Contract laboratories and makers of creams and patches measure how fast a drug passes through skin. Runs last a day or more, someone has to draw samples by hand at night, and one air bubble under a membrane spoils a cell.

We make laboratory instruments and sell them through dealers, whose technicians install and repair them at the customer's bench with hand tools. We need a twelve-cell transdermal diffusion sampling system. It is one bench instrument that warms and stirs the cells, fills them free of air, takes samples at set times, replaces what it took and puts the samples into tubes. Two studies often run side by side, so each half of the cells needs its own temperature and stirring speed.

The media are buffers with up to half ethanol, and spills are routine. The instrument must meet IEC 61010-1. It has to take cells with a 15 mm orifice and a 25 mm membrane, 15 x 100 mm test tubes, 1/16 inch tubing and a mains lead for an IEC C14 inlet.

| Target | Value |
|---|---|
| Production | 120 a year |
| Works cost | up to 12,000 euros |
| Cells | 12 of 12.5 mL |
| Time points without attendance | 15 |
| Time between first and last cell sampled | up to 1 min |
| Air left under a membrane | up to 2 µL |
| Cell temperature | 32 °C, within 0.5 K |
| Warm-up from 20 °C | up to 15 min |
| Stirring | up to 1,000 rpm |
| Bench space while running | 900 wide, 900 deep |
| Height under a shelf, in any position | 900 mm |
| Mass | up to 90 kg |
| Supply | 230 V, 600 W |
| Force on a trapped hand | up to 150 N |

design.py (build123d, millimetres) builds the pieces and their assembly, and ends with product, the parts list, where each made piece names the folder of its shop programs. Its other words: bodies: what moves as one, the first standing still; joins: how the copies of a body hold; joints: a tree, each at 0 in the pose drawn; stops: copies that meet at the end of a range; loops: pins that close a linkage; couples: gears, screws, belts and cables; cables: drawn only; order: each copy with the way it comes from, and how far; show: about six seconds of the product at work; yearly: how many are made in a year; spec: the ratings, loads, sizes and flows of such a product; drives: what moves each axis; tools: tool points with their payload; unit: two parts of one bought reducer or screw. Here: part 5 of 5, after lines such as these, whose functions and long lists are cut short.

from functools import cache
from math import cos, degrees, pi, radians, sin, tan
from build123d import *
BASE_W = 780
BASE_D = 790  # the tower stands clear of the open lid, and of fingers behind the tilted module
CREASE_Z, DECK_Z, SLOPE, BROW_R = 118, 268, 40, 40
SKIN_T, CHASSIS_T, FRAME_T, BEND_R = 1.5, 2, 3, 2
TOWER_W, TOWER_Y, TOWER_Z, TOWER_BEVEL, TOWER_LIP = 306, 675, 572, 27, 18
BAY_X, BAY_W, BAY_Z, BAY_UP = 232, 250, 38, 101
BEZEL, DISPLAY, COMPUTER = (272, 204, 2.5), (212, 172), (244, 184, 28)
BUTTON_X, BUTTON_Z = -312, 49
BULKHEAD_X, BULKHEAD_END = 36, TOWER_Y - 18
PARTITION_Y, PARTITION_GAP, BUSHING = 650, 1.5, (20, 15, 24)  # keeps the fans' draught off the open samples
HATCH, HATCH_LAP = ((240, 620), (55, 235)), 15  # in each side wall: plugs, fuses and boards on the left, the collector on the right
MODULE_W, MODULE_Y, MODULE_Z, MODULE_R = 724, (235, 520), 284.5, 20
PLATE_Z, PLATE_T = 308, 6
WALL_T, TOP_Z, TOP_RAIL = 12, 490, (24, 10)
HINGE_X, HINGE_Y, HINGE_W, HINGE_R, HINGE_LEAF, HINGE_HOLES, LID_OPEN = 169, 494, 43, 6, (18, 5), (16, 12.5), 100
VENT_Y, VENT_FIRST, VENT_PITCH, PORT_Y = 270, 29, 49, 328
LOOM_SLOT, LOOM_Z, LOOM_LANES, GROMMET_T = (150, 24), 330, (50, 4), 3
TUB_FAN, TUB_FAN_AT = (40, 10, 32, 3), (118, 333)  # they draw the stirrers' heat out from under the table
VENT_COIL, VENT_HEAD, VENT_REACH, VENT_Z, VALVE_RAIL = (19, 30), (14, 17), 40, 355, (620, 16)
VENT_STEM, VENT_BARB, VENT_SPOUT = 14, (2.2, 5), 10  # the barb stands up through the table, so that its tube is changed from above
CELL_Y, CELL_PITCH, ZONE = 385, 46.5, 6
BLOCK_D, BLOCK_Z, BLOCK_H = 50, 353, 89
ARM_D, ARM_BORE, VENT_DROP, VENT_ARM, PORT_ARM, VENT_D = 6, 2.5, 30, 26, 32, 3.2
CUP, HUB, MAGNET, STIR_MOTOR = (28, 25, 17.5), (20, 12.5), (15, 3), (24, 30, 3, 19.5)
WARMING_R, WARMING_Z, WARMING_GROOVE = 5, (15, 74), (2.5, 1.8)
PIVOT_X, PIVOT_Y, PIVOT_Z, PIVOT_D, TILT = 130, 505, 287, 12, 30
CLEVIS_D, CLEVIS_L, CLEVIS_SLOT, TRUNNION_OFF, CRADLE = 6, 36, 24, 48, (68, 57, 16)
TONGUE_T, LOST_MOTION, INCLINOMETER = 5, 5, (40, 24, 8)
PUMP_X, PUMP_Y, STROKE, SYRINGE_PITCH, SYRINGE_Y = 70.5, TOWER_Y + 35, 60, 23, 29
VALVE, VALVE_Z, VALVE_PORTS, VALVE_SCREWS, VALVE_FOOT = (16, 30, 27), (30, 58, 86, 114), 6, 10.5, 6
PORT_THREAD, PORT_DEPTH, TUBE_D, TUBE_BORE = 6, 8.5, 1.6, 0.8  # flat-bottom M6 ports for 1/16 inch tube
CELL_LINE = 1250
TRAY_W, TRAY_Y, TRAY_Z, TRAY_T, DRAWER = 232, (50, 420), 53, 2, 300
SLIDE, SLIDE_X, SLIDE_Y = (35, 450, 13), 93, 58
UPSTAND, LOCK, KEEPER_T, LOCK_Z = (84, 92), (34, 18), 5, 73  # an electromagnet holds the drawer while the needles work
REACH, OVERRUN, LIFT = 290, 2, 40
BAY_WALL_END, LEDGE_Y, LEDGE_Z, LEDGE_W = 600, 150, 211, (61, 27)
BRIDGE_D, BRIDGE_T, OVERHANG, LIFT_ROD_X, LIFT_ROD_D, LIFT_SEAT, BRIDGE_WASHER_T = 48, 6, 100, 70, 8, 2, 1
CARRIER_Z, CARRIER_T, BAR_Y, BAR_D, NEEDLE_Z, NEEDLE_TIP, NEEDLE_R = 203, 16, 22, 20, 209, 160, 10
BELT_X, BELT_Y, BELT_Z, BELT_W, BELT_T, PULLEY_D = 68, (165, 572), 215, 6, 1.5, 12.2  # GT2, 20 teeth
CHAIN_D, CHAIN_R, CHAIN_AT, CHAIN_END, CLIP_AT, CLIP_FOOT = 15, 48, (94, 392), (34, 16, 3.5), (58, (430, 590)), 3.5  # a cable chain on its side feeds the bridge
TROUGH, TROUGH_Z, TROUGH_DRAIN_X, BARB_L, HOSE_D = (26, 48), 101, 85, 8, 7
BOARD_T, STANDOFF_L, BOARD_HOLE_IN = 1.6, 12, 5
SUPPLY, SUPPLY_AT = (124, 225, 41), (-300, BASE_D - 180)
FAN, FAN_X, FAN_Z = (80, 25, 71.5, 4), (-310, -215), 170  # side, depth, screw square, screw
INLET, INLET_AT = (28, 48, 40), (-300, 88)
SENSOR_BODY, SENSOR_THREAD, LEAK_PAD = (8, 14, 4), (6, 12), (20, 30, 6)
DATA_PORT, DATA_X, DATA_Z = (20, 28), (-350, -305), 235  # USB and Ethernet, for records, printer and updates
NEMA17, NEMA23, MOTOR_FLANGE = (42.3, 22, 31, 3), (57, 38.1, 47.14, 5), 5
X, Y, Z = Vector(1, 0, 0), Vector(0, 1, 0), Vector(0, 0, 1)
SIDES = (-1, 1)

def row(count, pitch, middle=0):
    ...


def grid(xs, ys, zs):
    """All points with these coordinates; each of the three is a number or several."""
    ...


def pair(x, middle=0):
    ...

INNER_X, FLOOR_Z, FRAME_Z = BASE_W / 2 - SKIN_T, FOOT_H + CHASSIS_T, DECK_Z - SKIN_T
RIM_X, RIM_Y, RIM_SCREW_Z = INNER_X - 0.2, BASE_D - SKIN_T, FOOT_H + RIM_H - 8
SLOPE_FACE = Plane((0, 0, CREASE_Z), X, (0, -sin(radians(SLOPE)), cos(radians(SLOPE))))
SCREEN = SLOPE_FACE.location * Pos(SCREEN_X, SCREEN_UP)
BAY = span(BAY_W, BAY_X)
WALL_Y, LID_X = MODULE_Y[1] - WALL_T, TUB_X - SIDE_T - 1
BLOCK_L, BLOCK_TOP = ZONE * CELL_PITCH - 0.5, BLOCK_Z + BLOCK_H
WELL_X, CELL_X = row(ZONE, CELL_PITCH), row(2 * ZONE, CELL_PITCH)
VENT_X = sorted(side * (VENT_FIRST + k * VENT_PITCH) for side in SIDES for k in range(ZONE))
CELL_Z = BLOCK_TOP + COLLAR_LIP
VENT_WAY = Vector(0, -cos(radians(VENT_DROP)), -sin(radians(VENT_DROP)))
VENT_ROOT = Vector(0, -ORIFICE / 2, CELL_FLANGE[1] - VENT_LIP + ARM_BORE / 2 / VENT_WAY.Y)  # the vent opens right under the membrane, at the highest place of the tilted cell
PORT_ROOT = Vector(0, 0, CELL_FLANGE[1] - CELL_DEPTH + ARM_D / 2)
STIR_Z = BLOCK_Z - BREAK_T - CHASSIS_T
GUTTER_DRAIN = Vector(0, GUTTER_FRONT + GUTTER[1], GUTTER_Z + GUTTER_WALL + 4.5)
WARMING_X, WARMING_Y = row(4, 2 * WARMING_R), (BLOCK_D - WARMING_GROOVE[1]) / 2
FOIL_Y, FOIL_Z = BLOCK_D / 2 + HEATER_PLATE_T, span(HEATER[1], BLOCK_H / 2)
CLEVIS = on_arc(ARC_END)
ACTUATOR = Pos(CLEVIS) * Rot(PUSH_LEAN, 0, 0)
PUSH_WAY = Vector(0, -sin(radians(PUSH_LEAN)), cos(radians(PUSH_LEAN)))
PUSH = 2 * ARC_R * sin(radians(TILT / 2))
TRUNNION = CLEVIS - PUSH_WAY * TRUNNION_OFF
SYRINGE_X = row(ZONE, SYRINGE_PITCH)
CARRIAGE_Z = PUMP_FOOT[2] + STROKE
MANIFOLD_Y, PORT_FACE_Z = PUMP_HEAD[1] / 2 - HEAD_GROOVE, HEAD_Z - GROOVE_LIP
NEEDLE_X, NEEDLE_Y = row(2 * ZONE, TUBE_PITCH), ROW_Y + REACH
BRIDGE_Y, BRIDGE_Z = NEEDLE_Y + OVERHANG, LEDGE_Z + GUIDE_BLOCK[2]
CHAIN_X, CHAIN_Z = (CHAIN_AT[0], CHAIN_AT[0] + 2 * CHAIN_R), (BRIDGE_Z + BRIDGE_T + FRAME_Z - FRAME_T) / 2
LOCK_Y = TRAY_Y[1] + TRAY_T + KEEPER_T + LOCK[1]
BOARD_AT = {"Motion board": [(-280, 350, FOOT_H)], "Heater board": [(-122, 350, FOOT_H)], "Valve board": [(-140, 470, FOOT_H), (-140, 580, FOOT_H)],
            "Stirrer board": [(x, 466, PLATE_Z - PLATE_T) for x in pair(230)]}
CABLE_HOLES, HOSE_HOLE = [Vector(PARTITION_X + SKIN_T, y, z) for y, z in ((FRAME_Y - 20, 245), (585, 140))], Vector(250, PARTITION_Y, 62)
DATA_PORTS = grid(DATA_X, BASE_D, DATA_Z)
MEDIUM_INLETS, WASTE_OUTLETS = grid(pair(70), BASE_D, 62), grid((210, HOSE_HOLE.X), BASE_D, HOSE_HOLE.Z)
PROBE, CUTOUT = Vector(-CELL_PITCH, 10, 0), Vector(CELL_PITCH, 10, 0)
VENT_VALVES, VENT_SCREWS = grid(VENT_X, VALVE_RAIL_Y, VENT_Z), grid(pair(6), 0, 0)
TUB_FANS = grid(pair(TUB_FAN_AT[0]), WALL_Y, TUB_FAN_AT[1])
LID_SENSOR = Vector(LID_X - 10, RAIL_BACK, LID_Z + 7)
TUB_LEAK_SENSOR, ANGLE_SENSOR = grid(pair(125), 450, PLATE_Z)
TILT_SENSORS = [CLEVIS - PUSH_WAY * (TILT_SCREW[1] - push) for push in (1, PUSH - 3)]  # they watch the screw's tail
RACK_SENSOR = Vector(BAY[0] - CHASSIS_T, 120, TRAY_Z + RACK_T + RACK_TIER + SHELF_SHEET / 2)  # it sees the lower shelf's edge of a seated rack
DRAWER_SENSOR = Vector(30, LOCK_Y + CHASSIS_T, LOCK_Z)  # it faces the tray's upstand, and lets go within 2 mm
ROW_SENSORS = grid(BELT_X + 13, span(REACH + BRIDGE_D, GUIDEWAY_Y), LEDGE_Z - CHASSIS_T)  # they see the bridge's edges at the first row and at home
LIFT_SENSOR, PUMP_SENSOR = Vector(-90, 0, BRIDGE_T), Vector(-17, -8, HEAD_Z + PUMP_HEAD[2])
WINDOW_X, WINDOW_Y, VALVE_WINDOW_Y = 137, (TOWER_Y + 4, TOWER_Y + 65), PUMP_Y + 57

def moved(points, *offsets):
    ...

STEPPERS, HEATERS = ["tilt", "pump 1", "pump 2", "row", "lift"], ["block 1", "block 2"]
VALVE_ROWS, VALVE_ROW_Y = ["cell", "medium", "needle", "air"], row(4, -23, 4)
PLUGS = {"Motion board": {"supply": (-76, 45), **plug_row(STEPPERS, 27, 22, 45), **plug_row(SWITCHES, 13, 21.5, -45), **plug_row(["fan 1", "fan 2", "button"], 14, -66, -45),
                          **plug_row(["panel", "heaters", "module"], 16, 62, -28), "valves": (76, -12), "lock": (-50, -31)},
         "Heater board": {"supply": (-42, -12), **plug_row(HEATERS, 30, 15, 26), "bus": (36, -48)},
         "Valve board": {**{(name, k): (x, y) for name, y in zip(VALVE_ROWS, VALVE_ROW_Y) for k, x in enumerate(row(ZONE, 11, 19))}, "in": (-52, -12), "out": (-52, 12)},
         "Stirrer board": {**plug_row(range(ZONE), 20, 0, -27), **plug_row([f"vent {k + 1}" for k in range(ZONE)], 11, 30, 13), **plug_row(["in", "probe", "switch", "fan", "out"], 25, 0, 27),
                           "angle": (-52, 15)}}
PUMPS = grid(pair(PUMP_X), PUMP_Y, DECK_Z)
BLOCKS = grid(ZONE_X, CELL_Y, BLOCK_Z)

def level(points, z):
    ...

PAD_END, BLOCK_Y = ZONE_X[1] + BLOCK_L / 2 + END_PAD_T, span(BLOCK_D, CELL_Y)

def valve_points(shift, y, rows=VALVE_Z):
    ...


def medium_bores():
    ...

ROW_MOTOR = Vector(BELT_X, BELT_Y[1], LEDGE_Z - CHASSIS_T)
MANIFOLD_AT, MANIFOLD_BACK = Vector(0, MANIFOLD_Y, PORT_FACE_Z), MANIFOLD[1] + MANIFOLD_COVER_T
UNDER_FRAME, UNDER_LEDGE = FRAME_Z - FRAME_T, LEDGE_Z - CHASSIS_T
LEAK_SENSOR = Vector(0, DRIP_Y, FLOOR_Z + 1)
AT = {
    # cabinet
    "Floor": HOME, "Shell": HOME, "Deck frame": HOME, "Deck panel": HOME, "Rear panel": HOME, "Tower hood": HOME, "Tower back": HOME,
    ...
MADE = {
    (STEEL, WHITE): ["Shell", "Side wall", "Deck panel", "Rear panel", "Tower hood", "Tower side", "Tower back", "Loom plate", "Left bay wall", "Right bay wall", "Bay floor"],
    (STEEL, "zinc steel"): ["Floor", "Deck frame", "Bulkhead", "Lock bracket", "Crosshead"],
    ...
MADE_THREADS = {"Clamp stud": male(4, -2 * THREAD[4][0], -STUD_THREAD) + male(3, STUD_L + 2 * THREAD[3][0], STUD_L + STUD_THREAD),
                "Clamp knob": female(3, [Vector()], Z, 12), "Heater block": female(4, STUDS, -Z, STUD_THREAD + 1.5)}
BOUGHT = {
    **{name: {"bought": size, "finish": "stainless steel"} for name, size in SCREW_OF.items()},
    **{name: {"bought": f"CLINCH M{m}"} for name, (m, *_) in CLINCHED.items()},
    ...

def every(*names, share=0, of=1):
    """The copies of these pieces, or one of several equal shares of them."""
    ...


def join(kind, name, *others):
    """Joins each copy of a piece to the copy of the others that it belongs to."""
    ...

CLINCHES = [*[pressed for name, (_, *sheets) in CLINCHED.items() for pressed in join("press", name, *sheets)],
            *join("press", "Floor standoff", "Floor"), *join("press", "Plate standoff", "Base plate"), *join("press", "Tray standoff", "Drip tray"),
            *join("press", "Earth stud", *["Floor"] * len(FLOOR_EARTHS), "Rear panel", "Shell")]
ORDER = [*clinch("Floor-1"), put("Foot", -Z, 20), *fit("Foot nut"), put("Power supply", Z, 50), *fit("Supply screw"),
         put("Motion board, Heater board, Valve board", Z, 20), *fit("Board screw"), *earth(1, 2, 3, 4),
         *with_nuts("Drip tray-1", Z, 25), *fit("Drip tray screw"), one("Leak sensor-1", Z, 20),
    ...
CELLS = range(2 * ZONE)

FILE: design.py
BODIES = {
    "cabinet": every("Floor"),
    "module": every("Base plate", "Bottom cover", "Rear skirt", "Tub side", "Table rib", "Table seal", "Table ledge", "Tub fan", "Tub fan screw", "Tub fan nut", "Vent fitting", "Hinge insert",
                    "Gutter standoff", "Gutter screw", "Valve rail", "Valve rail screw", "Vent valve", "Vent valve screw", "Thermal break", "Heater plate", "Heater plate screw", "End pad screw",
                    "Left cheek", "Right cheek", "Front rail", "Rear wall", "Top rail", "Table", "Overflow gutter", "Gutter barb", "Table screw", "Lid sensor", "Tub screw",
                    "Cover standoff", "Cover screw", "Hinge base", "Hinge screw", "Heater block", "Stirrer plate", "Block post", "Block screw", "Heater foil", "Lagging", "End pad", "Block probe",
                    "Block cut-out", "Stirrer motor", "Stirrer screw", "Shield cup", "Cell collar", "Receptor", "Cell fitting", "Stir bar", "Membrane", "Dosing ring", "Donor", "Donor cap", "Clamp plate",
                    "Clamp stud", "Spring sleeve", "Clamp spring", "Clamp knob", "Pivot lug", "Pivot bush", "Lug screw", "Tilt arm", "Stirrer board", "Plate standoff", "Stirrer board screw",
                    "Inclinometer", "Inclinometer screw") + ["Loom grommet-1", "Leak sensor-2"],
    "lid": every("Lid", "Hinge leaf", "Lid screw", "Hinge backing"),
    "tilt motor": every("Motor cradle", "Tilt motor", "Tilt motor screw", "Trunnion screw", "Steady bush"),
    "tilt rod": every("Tilt screw", "Clevis", "Clevis nut", "Clevis pin", "Clevis clip", "Crosshead", "Steady rod", "Steady screw"),
    **{f"stirrer {k + 1}": every("Stirrer shaft", "Magnet hub", "Magnet", "Hub screw", share=k, of=len(CELLS)) for k in CELLS},
    **{f"plungers {k + 1}": every("Pump carriage", "Pump nut", "Pump nut screw", "Pump bush", "Plunger", "Plunger screw", "Home flag", "Flag nut", share=k, of=2) for k in (0, 1)},
    **{f"pump screw {k + 1}": every("Pump lead screw", "Bearing inner ring", share=k, of=2) for k in (0, 1)},
    "drawer": every("Slide runner", "Tray", "Tray screw", "Handle", "Handle screw", "Rack pin", "Rack pin screw", "Rack base", "Rack shelf", "Rack post", "Rack screw", "Rack nut", "Sample tube",
                    "Keeper", "Keeper screw"),
    "bridge": every("Guide block", "Bridge", "Belt clamp", "Belt jaw", "Jaw screw", "Bridge screw", "Lift motor", "Lift motor screw", "Lift sensor", "Lift shaft", "Lift shaft screw", "Stop washer", "Stop screw",
                    "Bridge washer") + every("Chain end", "Chain screw", share=1, of=2),
    "needles": every("Needle carrier", "Lift bush", "Lift nut", "Lift nut screw", "Needle bar", "Needle bar screw", "Needle bar washer", "Needle", "Needle fitting", "Line fitting",
                     "Needle comb", "Comb screw"),
    "lift screw": every("Lift lead screw"), "row rotor": every("Row motor shaft", "Row pulley", "Pulley screw"), "idler": every("Idler"),
}


def joint(name, kind, on, moves, place, axis, reach=None, **more):
    return {"name": name, "type": kind, "on": on, "moves": moves, "at": list(place), "axis": list(axis), **({"range": list(reach)} if reach else {}), **more}


def drive(name, stator, rotor, rated, peak, speed):
    return {"joint": name, "by": [stator, rotor], "rated": rated, "peak": peak, "speed": speed}


def stop(name, value, *between):
    return {"joint": name, "at": value, "between": list(between)}


LEAD, FIRST_CELL = 2, Vector(CELL_X[0], CELL_Y, CELL_Z)
FIRST_PORTS = moved(valve_points(VALVE_PORTS, -9)[:3], PUMPS[0] + MANIFOLD_AT)
STIR = {f"stir {k + 1}": 720 for k in CELLS}

# ---------------------------------------------------------------- tubes and cables
# Their plugs and the ties that bundle them, on the bridge and the needle carrier too, aren't drawn
CABLE_BEND = 3.5  # radius, in diameters
SILICONE, FEP, GREY, RED, BLUE, BROWN, EARTHED = "white rubber hose", "white plastic hose", "#8a8d90 rubber", "#c0281e rubber", "#2a55b8 rubber", "#7a4a22 rubber", "#8fbf2a rubber"
POLES, PIN_PITCH = ((RED, -1), ("black rubber", 1)), 2.5
BOARD_TOP, REAR_GAP_Y = Z * (STANDOFF_L + BOARD_T), 560  # through the bulkheads' windows
MANIFOLD_Z, RISER_Y, LOOP_Y, LOOP_Z = DECK_Z + PORT_FACE_Z, TOWER_Y + 12, BRIDGE_Y + 92, UNDER_FRAME - 6.5


def cable(d, finish, *way):
    """A cable through rounded corners. A body's name says what holds the corners after it; after "slack" they hang free. A number is the radius of the corners after it; 0 is the usual one."""
    corners, body, radius = [], "cabinet", 0
    for item in way:
        if isinstance(item, str):
            body = item
        elif isinstance(item, (int, float)):
            radius = item
        else:
            corners.append((body, Vector(item), radius or CABLE_BEND * d))
    ways = [(b - a).normalized() for (_, a, _), (_, b, _) in zip(corners, corners[1:])]
    through = []
    for (body, corner, radius), a, b in zip(corners, ways[:1] + ways, ways + ways[-1:]):
        lead = radius * tan(radians(a.get_angle(b)) / 2)
        through += [(body, corner - a * lead, a), (body, corner + b * lead, b)] if lead > 0.3 else [(body, corner, (a + b).normalized())]
    return {"d": d, "finish": finish, "through": [[body, *([round(v, 3) for v in vector] for vector in vectors)] for body, *vectors in through if body != "slack"]}


def socket(board, name, copy=0):
    return Vector(BOARD_AT[board][copy]) + Vector(PLUGS[board][name]) + BOARD_TOP


def two_leads(body, *way):
    """A red and a black lead side by side, as far apart as a socket's pins."""
    way = [Vector(p) for p in way]
    first, last = (way[1] - way[0]).normalized(), (way[-1] - way[-2]).normalized()
    for finish, pole in POLES:
        beside = Vector(PIN_PITCH / 2, 0.5, 0.5) * pole
        start, *corners, end = moved(way, beside)
        yield cable(1.1, finish, body, start - first * beside.dot(first), *corners, end - last * beside.dot(last))


def into(plug, z, y=None):
    """Along X at this y, along Y, and down into a socket."""
    return ([(plug.X, y, z)] if y else []) + [(plug.X, plug.Y, z), plug]


def motion(name, z, y=None):
    return into(socket("Motion board", name), z, y)


def over_pivot(x, riser_y=RISER_Y):
    """Out of the module's rear wall, in a slack bight over the tilt axis, and into the tower."""
    return [(x, WALL_Y - 12, LOOM_Z), (x, MODULE_Y[1] + 12, LOOM_Z), "slack", (x, (MODULE_Y[1] + TOWER_Y) / 2, LOOM_Z - 20), "cabinet", (x, TOWER_Y - 14, LOOM_Z), (x, riser_y, LOOM_Z)]


def in_chain(out=0, up=0):
    """Rearward from the chain's fixed end and round a half turn, which rolls forward half as far as the bridge; out and up lie across the chain."""
    fixed, moving, z = CHAIN_X[0] - out, CHAIN_X[1] + out, CHAIN_Z + up
    return [(fixed, CHAIN_AT[1] - CHAIN_END[1], z), CHAIN_R + out - 0.5, (fixed, LOOP_Y + out, z), (moving, LOOP_Y + out, z), 0, "bridge", (moving, BRIDGE_Y + BRIDGE_D / 2 - CHAIN_END[1], z)]


def to_motion(name, hole, dy, dz):
    """Through a bushing of the partition, and on to the motion board."""
    at = CABLE_HOLES[hole] + Vector(0, dy, dz)
    return [at + X * 20, *motion(name, at.Z, at.Y)]


def length_of(tube):
    points = [Vector(point) for _, point, _ in tube["through"]]
    return sum((b - a).length for a, b in zip(points, points[1:]))


def cell_line(k, valve_port, spare=0):
    """One piece of FEP from the cell's port, through the block's groove, to the manifold. What it has to spare lies in a hairpin on the base plate."""
    x, n, side = CELL_X[k], k % ZONE, SIDES[k // ZONE]
    port, feed, low = Vector(x, CELL_Y - PORT_ARM - 8, CELL_Z + PORT_ROOT.Z), PLATE_Z + 5, PLATE_Z + 3 + 2 * (n if side > 0 else ZONE - 1 - n)
    bed, top, bottom = CELL_Y + WARMING_Y, BLOCK_Z + WARMING_Z[1] + WARMING_R, BLOCK_Z + WARMING_Z[0] - WARMING_R
    legs = [(x + side * leg, bed, z) for leg, ends in zip(WARMING_X, ((feed, top), (top, bottom), (bottom, top), (top, low))) for z in ends]
    lane, bight, riser = row(ZONE, LOOM_LANES[1], side * LOOM_LANES[0])[n], legs[-1][0] + side * 10, TOWER_Y + 5
    hairpin = grid(bight + side * (8 + spare / 2), (bed + 6, bed + 18), low)
    return cable(TUBE_D, FEP, "module", port, (x, PORT_Y, port.Z), (x, PORT_Y, feed), (x, bed, feed), WARMING_R - 0.1, *legs, 0, (bight, bed + 6, low), *hairpin, (lane, bed + 18, low), (lane, 450, low),
                 *over_pivot(lane, riser), (lane, riser, LOOM_Z + 25), (valve_port.X, riser, MANIFOLD_Z), (valve_port.X, riser, valve_port.Z), valve_port)


def channel(k):
    """The tubes of one cell: vent, cell line, medium line and needle line."""
    x, bank, n, side = CELL_X[k], k // ZONE, k % ZONE, SIDES[k // ZONE]
    outward = n if bank else ZONE - 1 - n
    port_x, port_y = PUMPS[bank].X + SYRINGE_X[n] + VALVE_PORTS, PUMP_Y + MANIFOLD_Y - 10
    cell_z, medium_z, needle_z = (MANIFOLD_Z + z for z in VALVE_Z[:-1])

    vent, barb = Vector(x, CELL_Y, CELL_Z) + VENT_ROOT + VENT_WAY * (VENT_ARM + 8), Vector(VENT_X[k], VENT_Y, VENT_Z + VENT_STEM)
    yield cable(VENT_D, SILICONE, "module", vent, vent + VENT_WAY * 6, barb + Z * 12, barb)

    valve_port = Vector(port_x, port_y, cell_z)
    yield cell_line(k, valve_port, CELL_LINE - length_of(cell_line(k, valve_port)))

    bore = MEDIUM_INLETS[bank] + Vector(-medium_bores()[n].X, 0, medium_bores()[n].Y)
    bight, riser = Vector(bore.X, TOWER_Y - 10, bore.Z), Vector(side * (WINDOW_X + 5), TOWER_Y + 23 + 3 * outward, 0)  # slack, to take the rear panel off
    yield cable(TUBE_D, FEP, bore + Y * 14, 20, bight, bight + Z * 50, riser + Vector(0, 40, 130), riser + Z * 190, 0, riser + Z * (medium_z - 20), (port_x, riser.Y, medium_z), (port_x, port_y, medium_z))

    riser, needle = Vector(WINDOW_X + 3 + 2.5 * (k % 3), TOWER_Y + 6 + 3 * (k // 3), 0), Vector(BAY_X + NEEDLE_X[k], NEEDLE_Y + BAR_Y + BAR_D + 10, NEEDLE_Z)
    notch, lane, turn = row(2 * ZONE, -2, WINDOW_X)[k], row(2 * ZONE, -2, CLIP_AT[0])[k], CHAIN_AT[1] - 32 - k
    out, up = 5 * cos(k * pi / ZONE), 5 * sin(k * pi / ZONE)
    bight = Vector(CHAIN_X[1] + out, needle.Y + 4, CHAIN_Z + up)  # slack for the lift
    yield cable(TUBE_D, FEP, (port_x, port_y, needle_z), (port_x, port_y - 12, needle_z), (port_x, riser.Y + 8, needle_z - 12), (riser.X, riser.Y, needle_z - 20), riser + Z * LOOP_Z,
                (notch, PARTITION_Y + 10, LOOP_Z), (notch, PARTITION_Y - 12 - k, LOOP_Z), (lane, CLIP_AT[1][1] + 40 - k, LOOP_Z), (lane, turn, LOOP_Z), (CHAIN_X[0] - out, turn, CHAIN_Z + up),
                *in_chain(out, up), bight, "needles", (needle.X, bight.Y, NEEDLE_Z + 16), needle + Vector(0, 18, 16), needle + Y * 18, needle)


def valve_leads(bank, n, tier):
    valve = PUMPS[bank] + MANIFOLD_AT + Vector(SYRINGE_X[n] + VALVE_PORTS / 2, 0, VALVE_Z[tier])
    side, gap, window_x = valve.X + VALVE[0] / 2, valve.X + SYRINGE_PITCH / 2, PUMPS[bank].X + row(ZONE, 4.5)[n]
    for finish, pole in POLES:
        y, z = row(len(VALVE_ROWS), 3.5, VALVE_WINDOW_Y + 1)[tier] + pole, 96 + 50 * bank + 12 * tier + 2 * n
        yield cable(1.1, finish, (side, y, valve.Z + 4), (gap, y, valve.Z - 4), (gap, y, MANIFOLD_Z - 10), (window_x, y, DECK_Z + 40), (window_x, y, z),
                    *into(socket("Valve board", (VALVE_ROWS[tier], n), 1 - bank) + X * pole * PIN_PITCH / 2, z, y))

def zone_leads(k):
    """Heater, cut-out, probe, fan, six stirrers and six vent valves of one block."""
    block, side, below = BLOCKS[k], SIDES[k], STIR_Z - 8
    cutout, tab = block + CUTOUT - Z * 12, block + Vector(CUTOUT.X, FOIL_Y + 1.5, FOIL_Z[0])
    yield cable(2.5, RED, "module", cutout + X * 3, *level([cutout + X * 3, tab + X * 22], LOOM_Z), tab + X * 22)
    for start, finish, lane, pin in ((cutout - X * 3, RED, side * 12, Y * 2), (tab - X * 12, BLUE, side * 9, -Y * 2)):
        z, across = 70 + 10 * k + pin.Y, 431 + pin.Y
        yield cable(2.5, finish, "module", start, (start.X, start.Y, LOOM_Z), (start.X, across, LOOM_Z), (lane, across, LOOM_Z), *over_pivot(lane), (lane, RISER_Y, z),
                    *into(socket("Heater board", HEATERS[k]) + pin, z, RISER_Y))
    probe = block + PROBE - Z * 14
    yield cable(2, GREY, "module", probe, probe - Z * 12, probe + Vector(0, 20, -12), (probe.X, 440, below + 8), *into(socket("Stirrer board", "probe", k), below + 8))
    for n in range(ZONE):
        motor = block + Vector(WELL_X[n], STIR_MOTOR[0] / 2, below - BLOCK_Z)
        yield cable(2.5, GREY, "module", motor, motor + Y * 18, *into(socket("Stirrer board", n, k), below))
        valve, plug = VENT_VALVES[k * ZONE + n], socket("Stirrer board", f"vent {n + 1}", k)
        y, lane, z = PORT_Y + 10 + 3 * n, side * (PAD_END + 21 + 3 * n), below - 3 * (n % 3)
        yield from two_leads("module", valve, (valve.X, y, valve.Z), (valve.X, y, z - 1), (lane, y, z - 1), (lane, plug.Y, z - 1), *into(plug, z - 1))
    fan, plug = TUB_FANS[k] + Vector(side * TUB_FAN[0] / 2, -TUB_FAN[1] / 2, 8), socket("Stirrer board", "fan", k)
    yield from two_leads("module", fan, fan + X * side * 12, *into(plug, fan.Z))


def pump_leads(k):
    motor, switch, z = PUMPS[k] - Z * 56, PUMPS[k] + PUMP_SENSOR + Z * SENSOR_BODY[1], MANIFOLD_Z + 44 + 3 * k
    yield cable(4, GREY, motor + Y * 18, motor + Vector(0, 18, -20 - 6 * k), *motion(f"pump {k + 1}", motor.Z - 20 - 6 * k, motor.Y + 18))
    riser = Vector(-WINDOW_X + 4 * k, TOWER_Y + 10, 0)
    yield cable(2.5, GREY, switch, level([switch], z)[0], riser + Z * z, riser + Z * (200 + 4 * k), *motion(f"pump {k + 1} home", 200 + 4 * k))


def supply_leads():
    terminal = [Vector(SUPPLY_AT[0] + x, SUPPLY_AT[1] + SUPPLY[1] / 2 - 8, FLOOR_Z + 22) for x in row(7, -14)]
    inlet, lugs = Vector(INLET_AT[0], BASE_D - INLET[2], INLET_AT[1]), [(lug * Pos(-14, 0, 2)).position for lug in AT["Earth lug"]]
    for finish, pin, end in ((BROWN, inlet + Vector(-7, 0, 14), terminal[2]), (BLUE, inlet + Vector(7, 0, 14), terminal[1])):
        yield cable(2.8, finish, pin, (pin.X, end.Y - 70, pin.Z), (end.X, end.Y - 70, pin.Z - 24), *into(end, pin.Z - 24))  # with slack, to take the rear panel off
    panel, shell = lugs[-2:]
    earthed = ((60, [inlet - Vector(0, 14, 12), inlet - Z * 12]), (75, into(terminal[0], 75)), (48, [panel - Z * 18, panel]), (235, [shell + Vector(41, 0, -28), shell + X * 21, shell]))
    for lug, (z, way) in zip(lugs, earthed):
        yield cable(2.8, EARTHED, lug, lug - Y * 12, (lug.X, lug.Y - 12, z), *way)
    feeds = [*[("Heater board", finish, 3 + k, X * x, Y * -2.75 * pole) for k, (finish, pole) in enumerate(POLES) for x in pair(2.1)],
             *[("Motion board", finish, 5 + k, X * 0, X * 2 * pole) for k, (finish, pole) in enumerate(POLES)]]
    for k, (board, finish, screw, beside, pin) in enumerate(feeds):
        start, z = terminal[screw] + beside, 70 + 3 * k
        yield cable(2.8, finish, start, (start.X, start.Y, z), (start.X, 440, z), *into(socket(board, "supply") + beside + pin, z))


def link(d, start, end, z):
    return cable(d, GREY, start, level([start], z)[0], *into(end, z))


def cabinet_leads():
    screen, way = SCREEN * Pos(0, 60, -COMPUTER[2]), -SLOPE_FACE.z_dir
    yield cable(4, GREY, screen.position, screen.position + way * 70, *motion("panel", screen.position.Z + way.Z * 70))
    for port, x in zip(DATA_PORTS, (-75, -60)):
        start = (SCREEN * Pos(x, 60, -COMPUTER[2])).position
        yield cable(5, GREY, start, start + way * 30, (port.X, 330, DATA_Z - 25), (port.X, HATCH[0][1], DATA_Z - 25), port - Y * 80, port - Y * DATA_PORT[1])
    for finish, x in zip((RED, "black rubber", RED, BLUE), row(4, PIN_PITCH)):  # ring and contact
        yield cable(1.5, finish, *grid(BUTTON_X + x, (30, 240), BUTTON_Z), (BUTTON_X + x, 275, 62), *into(socket("Motion board", "button") + X * x, 62))
    yield link(4, socket("Motion board", "heaters"), socket("Heater board", "bus"), 58)
    yield link(4.5, socket("Motion board", "valves"), socket("Valve board", "in"), 66)
    yield link(4.5, socket("Valve board", "out"), socket("Valve board", "in", 1), 58)
    for k, x in enumerate(FAN_X):
        for finish, pole in POLES:
            start, z = Vector(x - 30 + pole, RIM_Y - 12, FAN_Z - FAN[0] / 2), 116 - 3 * k
            yield cable(1.5, finish, start, level([start], z)[0], *into(socket("Motion board", f"fan {k + 1}") + X * pole * PIN_PITCH / 2, z))
    leak = LEAK_SENSOR + Z * LEAK_PAD[2]
    yield cable(2.5, GREY, leak, level([leak], 88)[0], *motion("leak", 88, leak.Y))


def tilt_leads():
    outlet, way = (ACTUATOR * Pos(0, NEMA23[0] / 2, -TRUNNION_OFF - 56)).position, PUSH_WAY.cross(X)
    yield cable(4, GREY, "tilt motor", outlet, outlet + way * 6, "slack", outlet + way * 35, "cabinet", (0, REAR_GAP_Y - 22, 150), (-20, REAR_GAP_Y, 150), *motion("tilt", 150, REAR_GAP_Y))
    low, high = (p + X * side * (BULKHEAD_X + CHASSIS_T + SENSOR_BODY[1]) for side, p in zip(SIDES, TILT_SENSORS))
    yield cable(2.5, GREY, low, low - X * 12, (low.X - 12, low.Y, 100), *motion("level", 100, low.Y))
    yield cable(2.5, GREY, high, high + X * 10, (high.X + 10, REAR_GAP_Y - 20, high.Z), *to_motion("tilted", 1, -3, -4))
    stirrers = socket("Stirrer board", "in")
    yield cable(4, GREY, "module", *into(stirrers, 354)[::-1], (stirrers.X, 452, 354), (-50, 452, 354), (-4.5, 460, LOOM_Z), *over_pivot(-4.5), (-4.5, RISER_Y, 104), *motion("module", 104, RISER_Y))
    out, onward = socket("Stirrer board", "out"), socket("Stirrer board", "in", 1)
    yield cable(4, GREY, "module", *into(out, 346)[::-1], (-TUB_FAN_AT[0] - 22, out.Y - 12, 346), (TUB_FAN_AT[0] + 22, out.Y - 12, 346), *into(onward, 346))
    lid, plug = LID_SENSOR + Y * SENSOR_BODY[1], socket("Stirrer board", "switch", 1)
    yield cable(2.5, GREY, "module", lid, lid + Y * 15, (lid.X, lid.Y + 60, 342), (lid.X, plug.Y - 12, 342), *into(plug, 342))
    for sensor, plug in ((TUB_LEAK_SENSOR + Z * LEAK_PAD[2], socket("Stirrer board", "switch")), (ANGLE_SENSOR + Z * INCLINOMETER[2], socket("Stirrer board", "angle", 1))):
        yield cable(2.5, GREY, "module", sensor, level([sensor], 359)[0], *into(plug, 359))


def collector_leads():
    body = SENSOR_BODY[1]
    rack, (end, home), motor = RACK_SENSOR - X * body, moved(ROW_SENSORS, -Z * body), Vector(BELT_X, CABLE_HOLES[1].Y, ROW_MOTOR.Z - 40)
    yield cable(2.5, GREY, rack, rack - X * 20, (rack.X - 20, CABLE_HOLES[1].Y - 40, rack.Z), *to_motion("rack", 1, 0, 0))
    yield cable(2.5, GREY, home, level([home], 160)[0], *to_motion("row home", 1, -4, 1))
    yield cable(2.5, GREY, end, level([end], 150)[0], (end.X, CABLE_HOLES[1].Y + 4, CABLE_HOLES[1].Z + 4), *to_motion("row end", 1, 4, 4))
    yield cable(4, GREY, motor, level([motor], CABLE_HOLES[1].Z + 4)[0], *to_motion("row", 1, 0, 4)[1:])
    drawer, magnet = DRAWER_SENSOR + Vector(BAY_X, body, 0), Vector(BAY_X, LOCK_Y - 4, LOCK_Z + LOCK[0] / 2)
    y, z = BAY_WALL_END + 18, UPSTAND[1] + 14
    yield cable(2.5, GREY, drawer, drawer + Y * 12, (drawer.X, drawer.Y + 12, z), (drawer.X, y, z), (BAY[0] - 25, y, z), *to_motion("drawer", 1, 4, 0))
    yield from two_leads("cabinet", magnet, (magnet.X, magnet.Y, z - 4), (magnet.X, y - 2, z - 4), (BAY[0] - 25, y - 2, z - 4), *to_motion("lock", 1, 2, -4))
    yield cable(CHAIN_D, "black rubber", (CHAIN_X[0], CHAIN_AT[1], CHAIN_Z), *in_chain()[1:-1], (CHAIN_X[1], BRIDGE_Y + BRIDGE_D / 2, CHAIN_Z))
    lift, switch = Vector(BAY_X - NEMA17[0] / 2, BRIDGE_Y - 12, CHAIN_Z + 1.7), Vector(BAY_X + SENSOR_BODY[0] / 2, BRIDGE_Y, BRIDGE_Z + 10) + LIFT_SENSOR
    for d, name, up, dy, way in ((3.5, "lift", 1.7, -3, [(CHAIN_X[1], lift.Y, lift.Z), lift]), (2.5, "lift home", -1.7, 3, [(CHAIN_X[1], switch.Y - 6, CHAIN_Z - 1.7), switch + X * 12, switch])):
        board = to_motion(name, 0, dy, CHAIN_Z + up - CABLE_HOLES[0].Z)[::-1]
        yield cable(d, GREY, *board, (CHAIN_X[0], board[-1].Y, CHAIN_Z + up), *in_chain(0, up), *way)


def waste_hoses():
    gutter, trough, riser = GUTTER_DRAIN + Y * 10, Vector(BAY_X + TROUGH_DRAIN_X, NEEDLE_Y, TROUGH_Z - 10), RISER_Y + 2
    first, second = (p - Y * 20 for p in WASTE_OUTLETS)
    yield cable(HOSE_D, SILICONE, "module", gutter, gutter + Y * 20, (2, 470, LOOM_Z), 3 * HOSE_D, *over_pivot(2, riser), (2, riser, 130), (first.X, riser, first.Z), first)
    yield cable(HOSE_D, SILICONE, trough, trough - Z * 25, (trough.X, 520, second.Z), (second.X, BAY_WALL_END, second.Z), second)


CABLES = [*[tube for k in CELLS for tube in channel(k)], *waste_hoses(), *supply_leads(), *cabinet_leads(), *tilt_leads(), *collector_leads(),
          *[lead for k in (0, 1) for leads in (zone_leads, pump_leads) for lead in leads(k)],
          *[lead for bank in (0, 1) for n in range(ZONE) for tier in range(len(VALVE_ROWS)) for lead in valve_leads(bank, n, tier)]]

product = {
    "name": "Transdermal diffusion sampling system",
    "yearly": 120,
    "pieces": {**{name: {"folder": name.lower().replace(" ", "_"), "material": material, "finish": finish, **({"threads": MADE_THREADS[name]} if name in MADE_THREADS else {})}
                  for (material, finish), names in MADE.items() for name in names}, **BOUGHT},
    "bodies": BODIES,
    "joins": [*join("weld", "Side wall", "Shell"), *join("weld", "Tower side", "Tower hood"),  # TIG corner seams, ground flush
              *[[f"{cheek} cheek-1", f"{other}-1", "glue"] for cheek in ("Left", "Right") for other in ("Front rail", "Rear wall")],  # solvent cement, as for all ABS
              *join("glue", "Top rail", "Rear wall"), *join("glue", "Table ledge", "Rear wall"), *join("glue", "Table rib", "Table"), *join("glue", "Tub side", "Left cheek", "Right cheek"),
              *join("glue", "Heater foil", "Heater plate"), *join("glue", "Lagging", "Heater foil"), *join("glue", "Table seal", "Table"),
              *join("glue", "Slot rim", "Deck panel"), *join("glue", "Deck seal", "Deck panel"),  # silicone
              *join("glue", "Clamp stud", "Heater block"),  # high-strength thread locker, so that the knob comes off and the stud stays
              *join("glue", "Touch glass", "Panel computer"), *join("glue", "Magnet", "Magnet hub"), *join("glue", "Leak sensor", "Drip tray", "Base plate"), *join("glue", "Bearing outer ring", "Pump head"),
              ["Loom grommet-1", "Rear wall-1", "glue"], ["Loom grommet-2", "Loom plate-1", "glue"],
              *join("press", "Hinge insert", "Top rail"), *join("press", "Manifold dowel", "Manifold"), *join("press", "Steady bush", "Motor cradle"), *join("press", "Cable bushing", "Bay partition"),
              *CLINCHES, *join("press", "Pivot bush", "Pivot lug"), *join("press", "Trunnion bush", "Bulkhead"), *join("press", "Pump bush", "Pump carriage"), *join("press", "Lift bush", "Needle carrier"),
              *join("press", "Bearing inner ring", "Pump lead screw"), *join("clamp", "Shaft collar", "Pump shaft"),
              *join("press", "Cell fitting", "Receptor"), *join("press", "Vent fitting", "Receptor"),  # pushed on by hand, and held by their O-rings
              *join("crimp", "Needle fitting", "Needle"),  # its ferrule grips while the fitting is screwed in, and lets go again
              *join("rests", "Stir bar", "Receptor"),  # it spins with the magnet below, which draws it through the glass
              *join("rests", "Donor cap", "Donor"), *join("rests", "Rack base", "Tray"), *join("rests", "Sample tube", "Rack base")],
    "joints": [joint("tilt", "hinge", "cabinet", "module", (0, PIVOT_Y, PIVOT_Z), -X, (0, TILT)),
               joint("tilt swing", "hinge", "cabinet", "tilt motor", TRUNNION, X, (-1, 6)),
               joint("tilt stroke", "slide", "tilt motor", "tilt rod", TRUNNION, PUSH_WAY, (0, PUSH)),
               joint("lid", "hinge", "module", "lid", (0, HINGE_Y, TOP_Z + HINGE_R), -X, (0, LID_OPEN), holds_by=["Hinge leaf-1", "Hinge base-1"]),
               joint("drawer", "slide", "cabinet", "drawer", (BAY_X, SLIDE_Y, BAY_Z), -Y, (0, DRAWER), holds_by=["Slide runner-1", "Slide channel-1"]),
               joint("row", "slide", "cabinet", "bridge", (BAY_X, BRIDGE_Y, BRIDGE_Z), -Y, (-OVERRUN, REACH + OVERRUN)),
               joint("row rotor", "hinge", "cabinet", "row rotor", ROW_MOTOR, Z), joint("idler", "hinge", "cabinet", "idler", (BELT_X, BELT_Y[0], BELT_Z), Z),
               joint("lift", "slide", "bridge", "needles", (BAY_X, BRIDGE_Y, CARRIER_Z), -Z, (0, LIFT)),
               joint("lift screw", "hinge", "bridge", "lift screw", (BAY_X, BRIDGE_Y, BRIDGE_Z), Z),
               *[joint(f"pump {k + 1}", "slide", "cabinet", f"plungers {k + 1}", PUMPS[k] + Z * CARRIAGE_Z, -Z, (0, STROKE)) for k in (0, 1)],
               *[joint(f"pump screw {k + 1}", "hinge", "cabinet", f"pump screw {k + 1}", PUMPS[k], Z) for k in (0, 1)],
               *[joint(f"stir {k + 1}", "hinge", "module", f"stirrer {k + 1}", (CELL_X[k], CELL_Y, BLOCK_Z), Z) for k in CELLS]],
    "loops": [{"between": ["tilt rod", "module"], "at": list(CLEVIS), "axis": list(X)}],  # the module's weight keeps the end of the arm's slot on the pin
    "couples": [{"follows": "lift screw", "drive": "lift", "ratio": 360 / LEAD, "between": ["Lift lead screw-1", "Lift nut-1"], "unit": True},
                *[{"follows": f"pump screw {k}", "drive": f"pump {k}", "ratio": 360 / LEAD, "between": [f"Pump lead screw-{k}", f"Pump nut-{k}"], "unit": True} for k in (1, 2)],
                {"follows": "row rotor", "drive": "row", "ratio": 360 / 40, "between": ["Row pulley-1", "Belt clamp-1"], "belt": "Belt-1"},  # the belt is toothed and runs with its clamp
                {"follows": "idler", "drive": "row rotor", "between": ["Idler-1", "Row pulley-1"], "belt": "Belt-1"}],
    "stops": [stop("lid", 0, "Lid-1", "Front rail-1"), stop("lid", LID_OPEN, "Hinge leaf-1", "Hinge base-1"),
              stop("tilt", TILT, "Pivot lug-1", "Pivot bracket-1"),
              stop("drawer", 0, "Slide runner-1", "Slide channel-1"), stop("drawer", DRAWER, "Slide runner-1", "Slide channel-1"),
              stop("row", -OVERRUN, "Bridge-1", "Bumper-2"), stop("row", REACH + OVERRUN, "Bridge-1", "Bumper-1"),
              stop("lift", 0, "Lift bush-1", "Bridge-1"), stop("lift", LIFT, "Lift bush-1", "Stop washer-1"),
              *[stop(f"pump {k}", 0, f"Pump carriage-{k}", f"Shaft collar-{2 * k}") for k in (1, 2)],
              *[stop(f"pump {k}", STROKE, f"Pump carriage-{k}", f"Pump foot-{k}") for k in (1, 2)]],
    "drives": [drive("tilt", "Tilt motor-1", "Tilt screw-1", 50, 75, 5),  # 400 and 600 N on the arm's 126 mm
               drive("row", "Row motor-1", "Row motor shaft-1", 30, 55, 50), drive("lift", "Lift motor-1", "Lift lead screw-1", 120, 200, 20),
               *[drive(f"pump {k}", f"Pump motor-{k}", f"Pump lead screw-{k}", 300, 800, 4) for k in (1, 2)],
               *[drive(f"stir {k + 1}", f"Stirrer motor-{k + 1}", f"Stirrer shaft-{k + 1}", 0.005, 0.01, 6000) for k in CELLS]],
    "tools": [{"on": "Needle bar-1", "at": [BAY_X, NEEDLE_Y, NEEDLE_TIP], "payload_kg": 0.1}, {"on": "Heater block-1", "at": [0, CELL_Y, BLOCK_TOP], "payload_kg": 0.3}],
    # Rails. 230 V, 3 A: inlet (switch, fuse T4A, filter) to the supply. Earth goes to a stud of its own in the floor; supply, rear panel and shell are bonded to three more.
    #   24 V, 25 A from the supply: 15 A fused on the heater board (two cores of 1.5 mm2 a pole), 7.5 A fused on the motion board (one).
    #   AUX 24 V, fused 2 A: the button, and what stands by: the motion board's controller, its switches and the drawer's magnet.  5 V, 0.5 A: a converter on each board.
    #   STARTED 24 V, 1 A, from AUX through the button: its ring, the panel computer, both fans and both relays' coils. So the button switches the instrument off, drives and heaters
    #     included, and its ring is lit only while they can be live; a controller in reset drops its own relay.
    #   VMOT 24 V, 6 A, behind the motion board's relay: steppers; the valve boards, fused 2 A; the module, fused 3 A.  VHEAT 24 V, 10 A, behind the heater board's relay.
    # Tilt and both pumps (1.5 A), row (1.2 A), lift (1 A): a DRV8825 each on the motion board, by four cores of 0.34 mm2. No brakes: the screws lock themselves.
    # Level, full tilt, four home switches, row end, drawer, rack and leak sensor: the motion board's inputs, by three cores each. Fans: its two fan sockets.
    # Drawer magnet (0.17 A, two leads): a switch on the motion board, on whenever the needles are off the trough or down, also while the button has cut the drives.
    # 48 valves (0.1 A, twelve at a time): the valve boards' switches, by two leads each; the boards are chained to the motion board. On a blocked line a shut valve lifts, and relieves its syringe.
    # Block heaters (5 A, each fused 7.5 A and through its cut-out, cores of 1 mm2): the heater board.
    # 12 stirrer motors (0.1 A, with Hall pulses), 12 vent valves (0.1 A, two leads each), both tub fans, block probes, lid switch, the tub's leak sensor and the inclinometer:
    #   the stirrer boards, on the module's four-core RS-485 cable. The tilt stops as soon as the inclinometer and the step count differ by 0.5 degrees.
    # USB and Ethernet: from the panel computer to the rear panel.
    # Plugs: on a board, sockets of one series and pin count have one pin-out. Micro-Fit for the module's cable; PH for the cabinet's bus, the probes and the inclinometer;
    #   XA for fans and button; XH for motors, coils, switches and the valve boards' chain; VH and Mini-Fit for supply and heaters.
    "cables": CABLES,
    "order": ORDER,
    "show": [{"move": {"lid": LID_OPEN, **STIR}, "seconds": 1}, {"move": {"tilt": TILT}, "seconds": 1.2},
             {"move": {"pump 1": STROKE, "pump 2": STROKE, "row": REACH}, "seconds": 1.2}, {"move": {"lift": LIFT, "tilt": 0, "lid": 0}, "seconds": 0.8},
             {"move": {"pump 1": 0, "pump 2": 0, **{name: 2 * turn for name, turn in STIR.items()}}, "seconds": 0.8}, {"move": {"lift": 0}, "seconds": 0.4},
             {"move": {"row": 0, "drawer": DRAWER}, "seconds": 1}, {"move": {"drawer": 0}, "seconds": 0.6}],
    "spec": {"size": [BASE_W, BASE_D, TOWER_Z], "grams": 70000, "volts": 230, "watts": 600,
             "hot": dict.fromkeys(every("Heater foil"), 60),
             "flows": [{"of": "water", "bar": 0.02, "in": list(FIRST_CELL + PORT_ROOT - Y * (PORT_ARM + 7)), "out": list(FIRST_CELL + VENT_ROOT + VENT_WAY * (VENT_ARM + 7)), "bore": TUBE_BORE},  # through a cell, while its vent valve is open
                       {"of": "water", "bar": 1, "in": list(FIRST_PORTS[1]), "out": list(FIRST_PORTS[0]), "bore": TUBE_BORE},  # medium to cell, by way of the syringe
                       {"of": "water", "bar": 1, "in": list(FIRST_PORTS[0]), "out": list(FIRST_PORTS[2]), "bore": TUBE_BORE}]},  # cell to needle
}
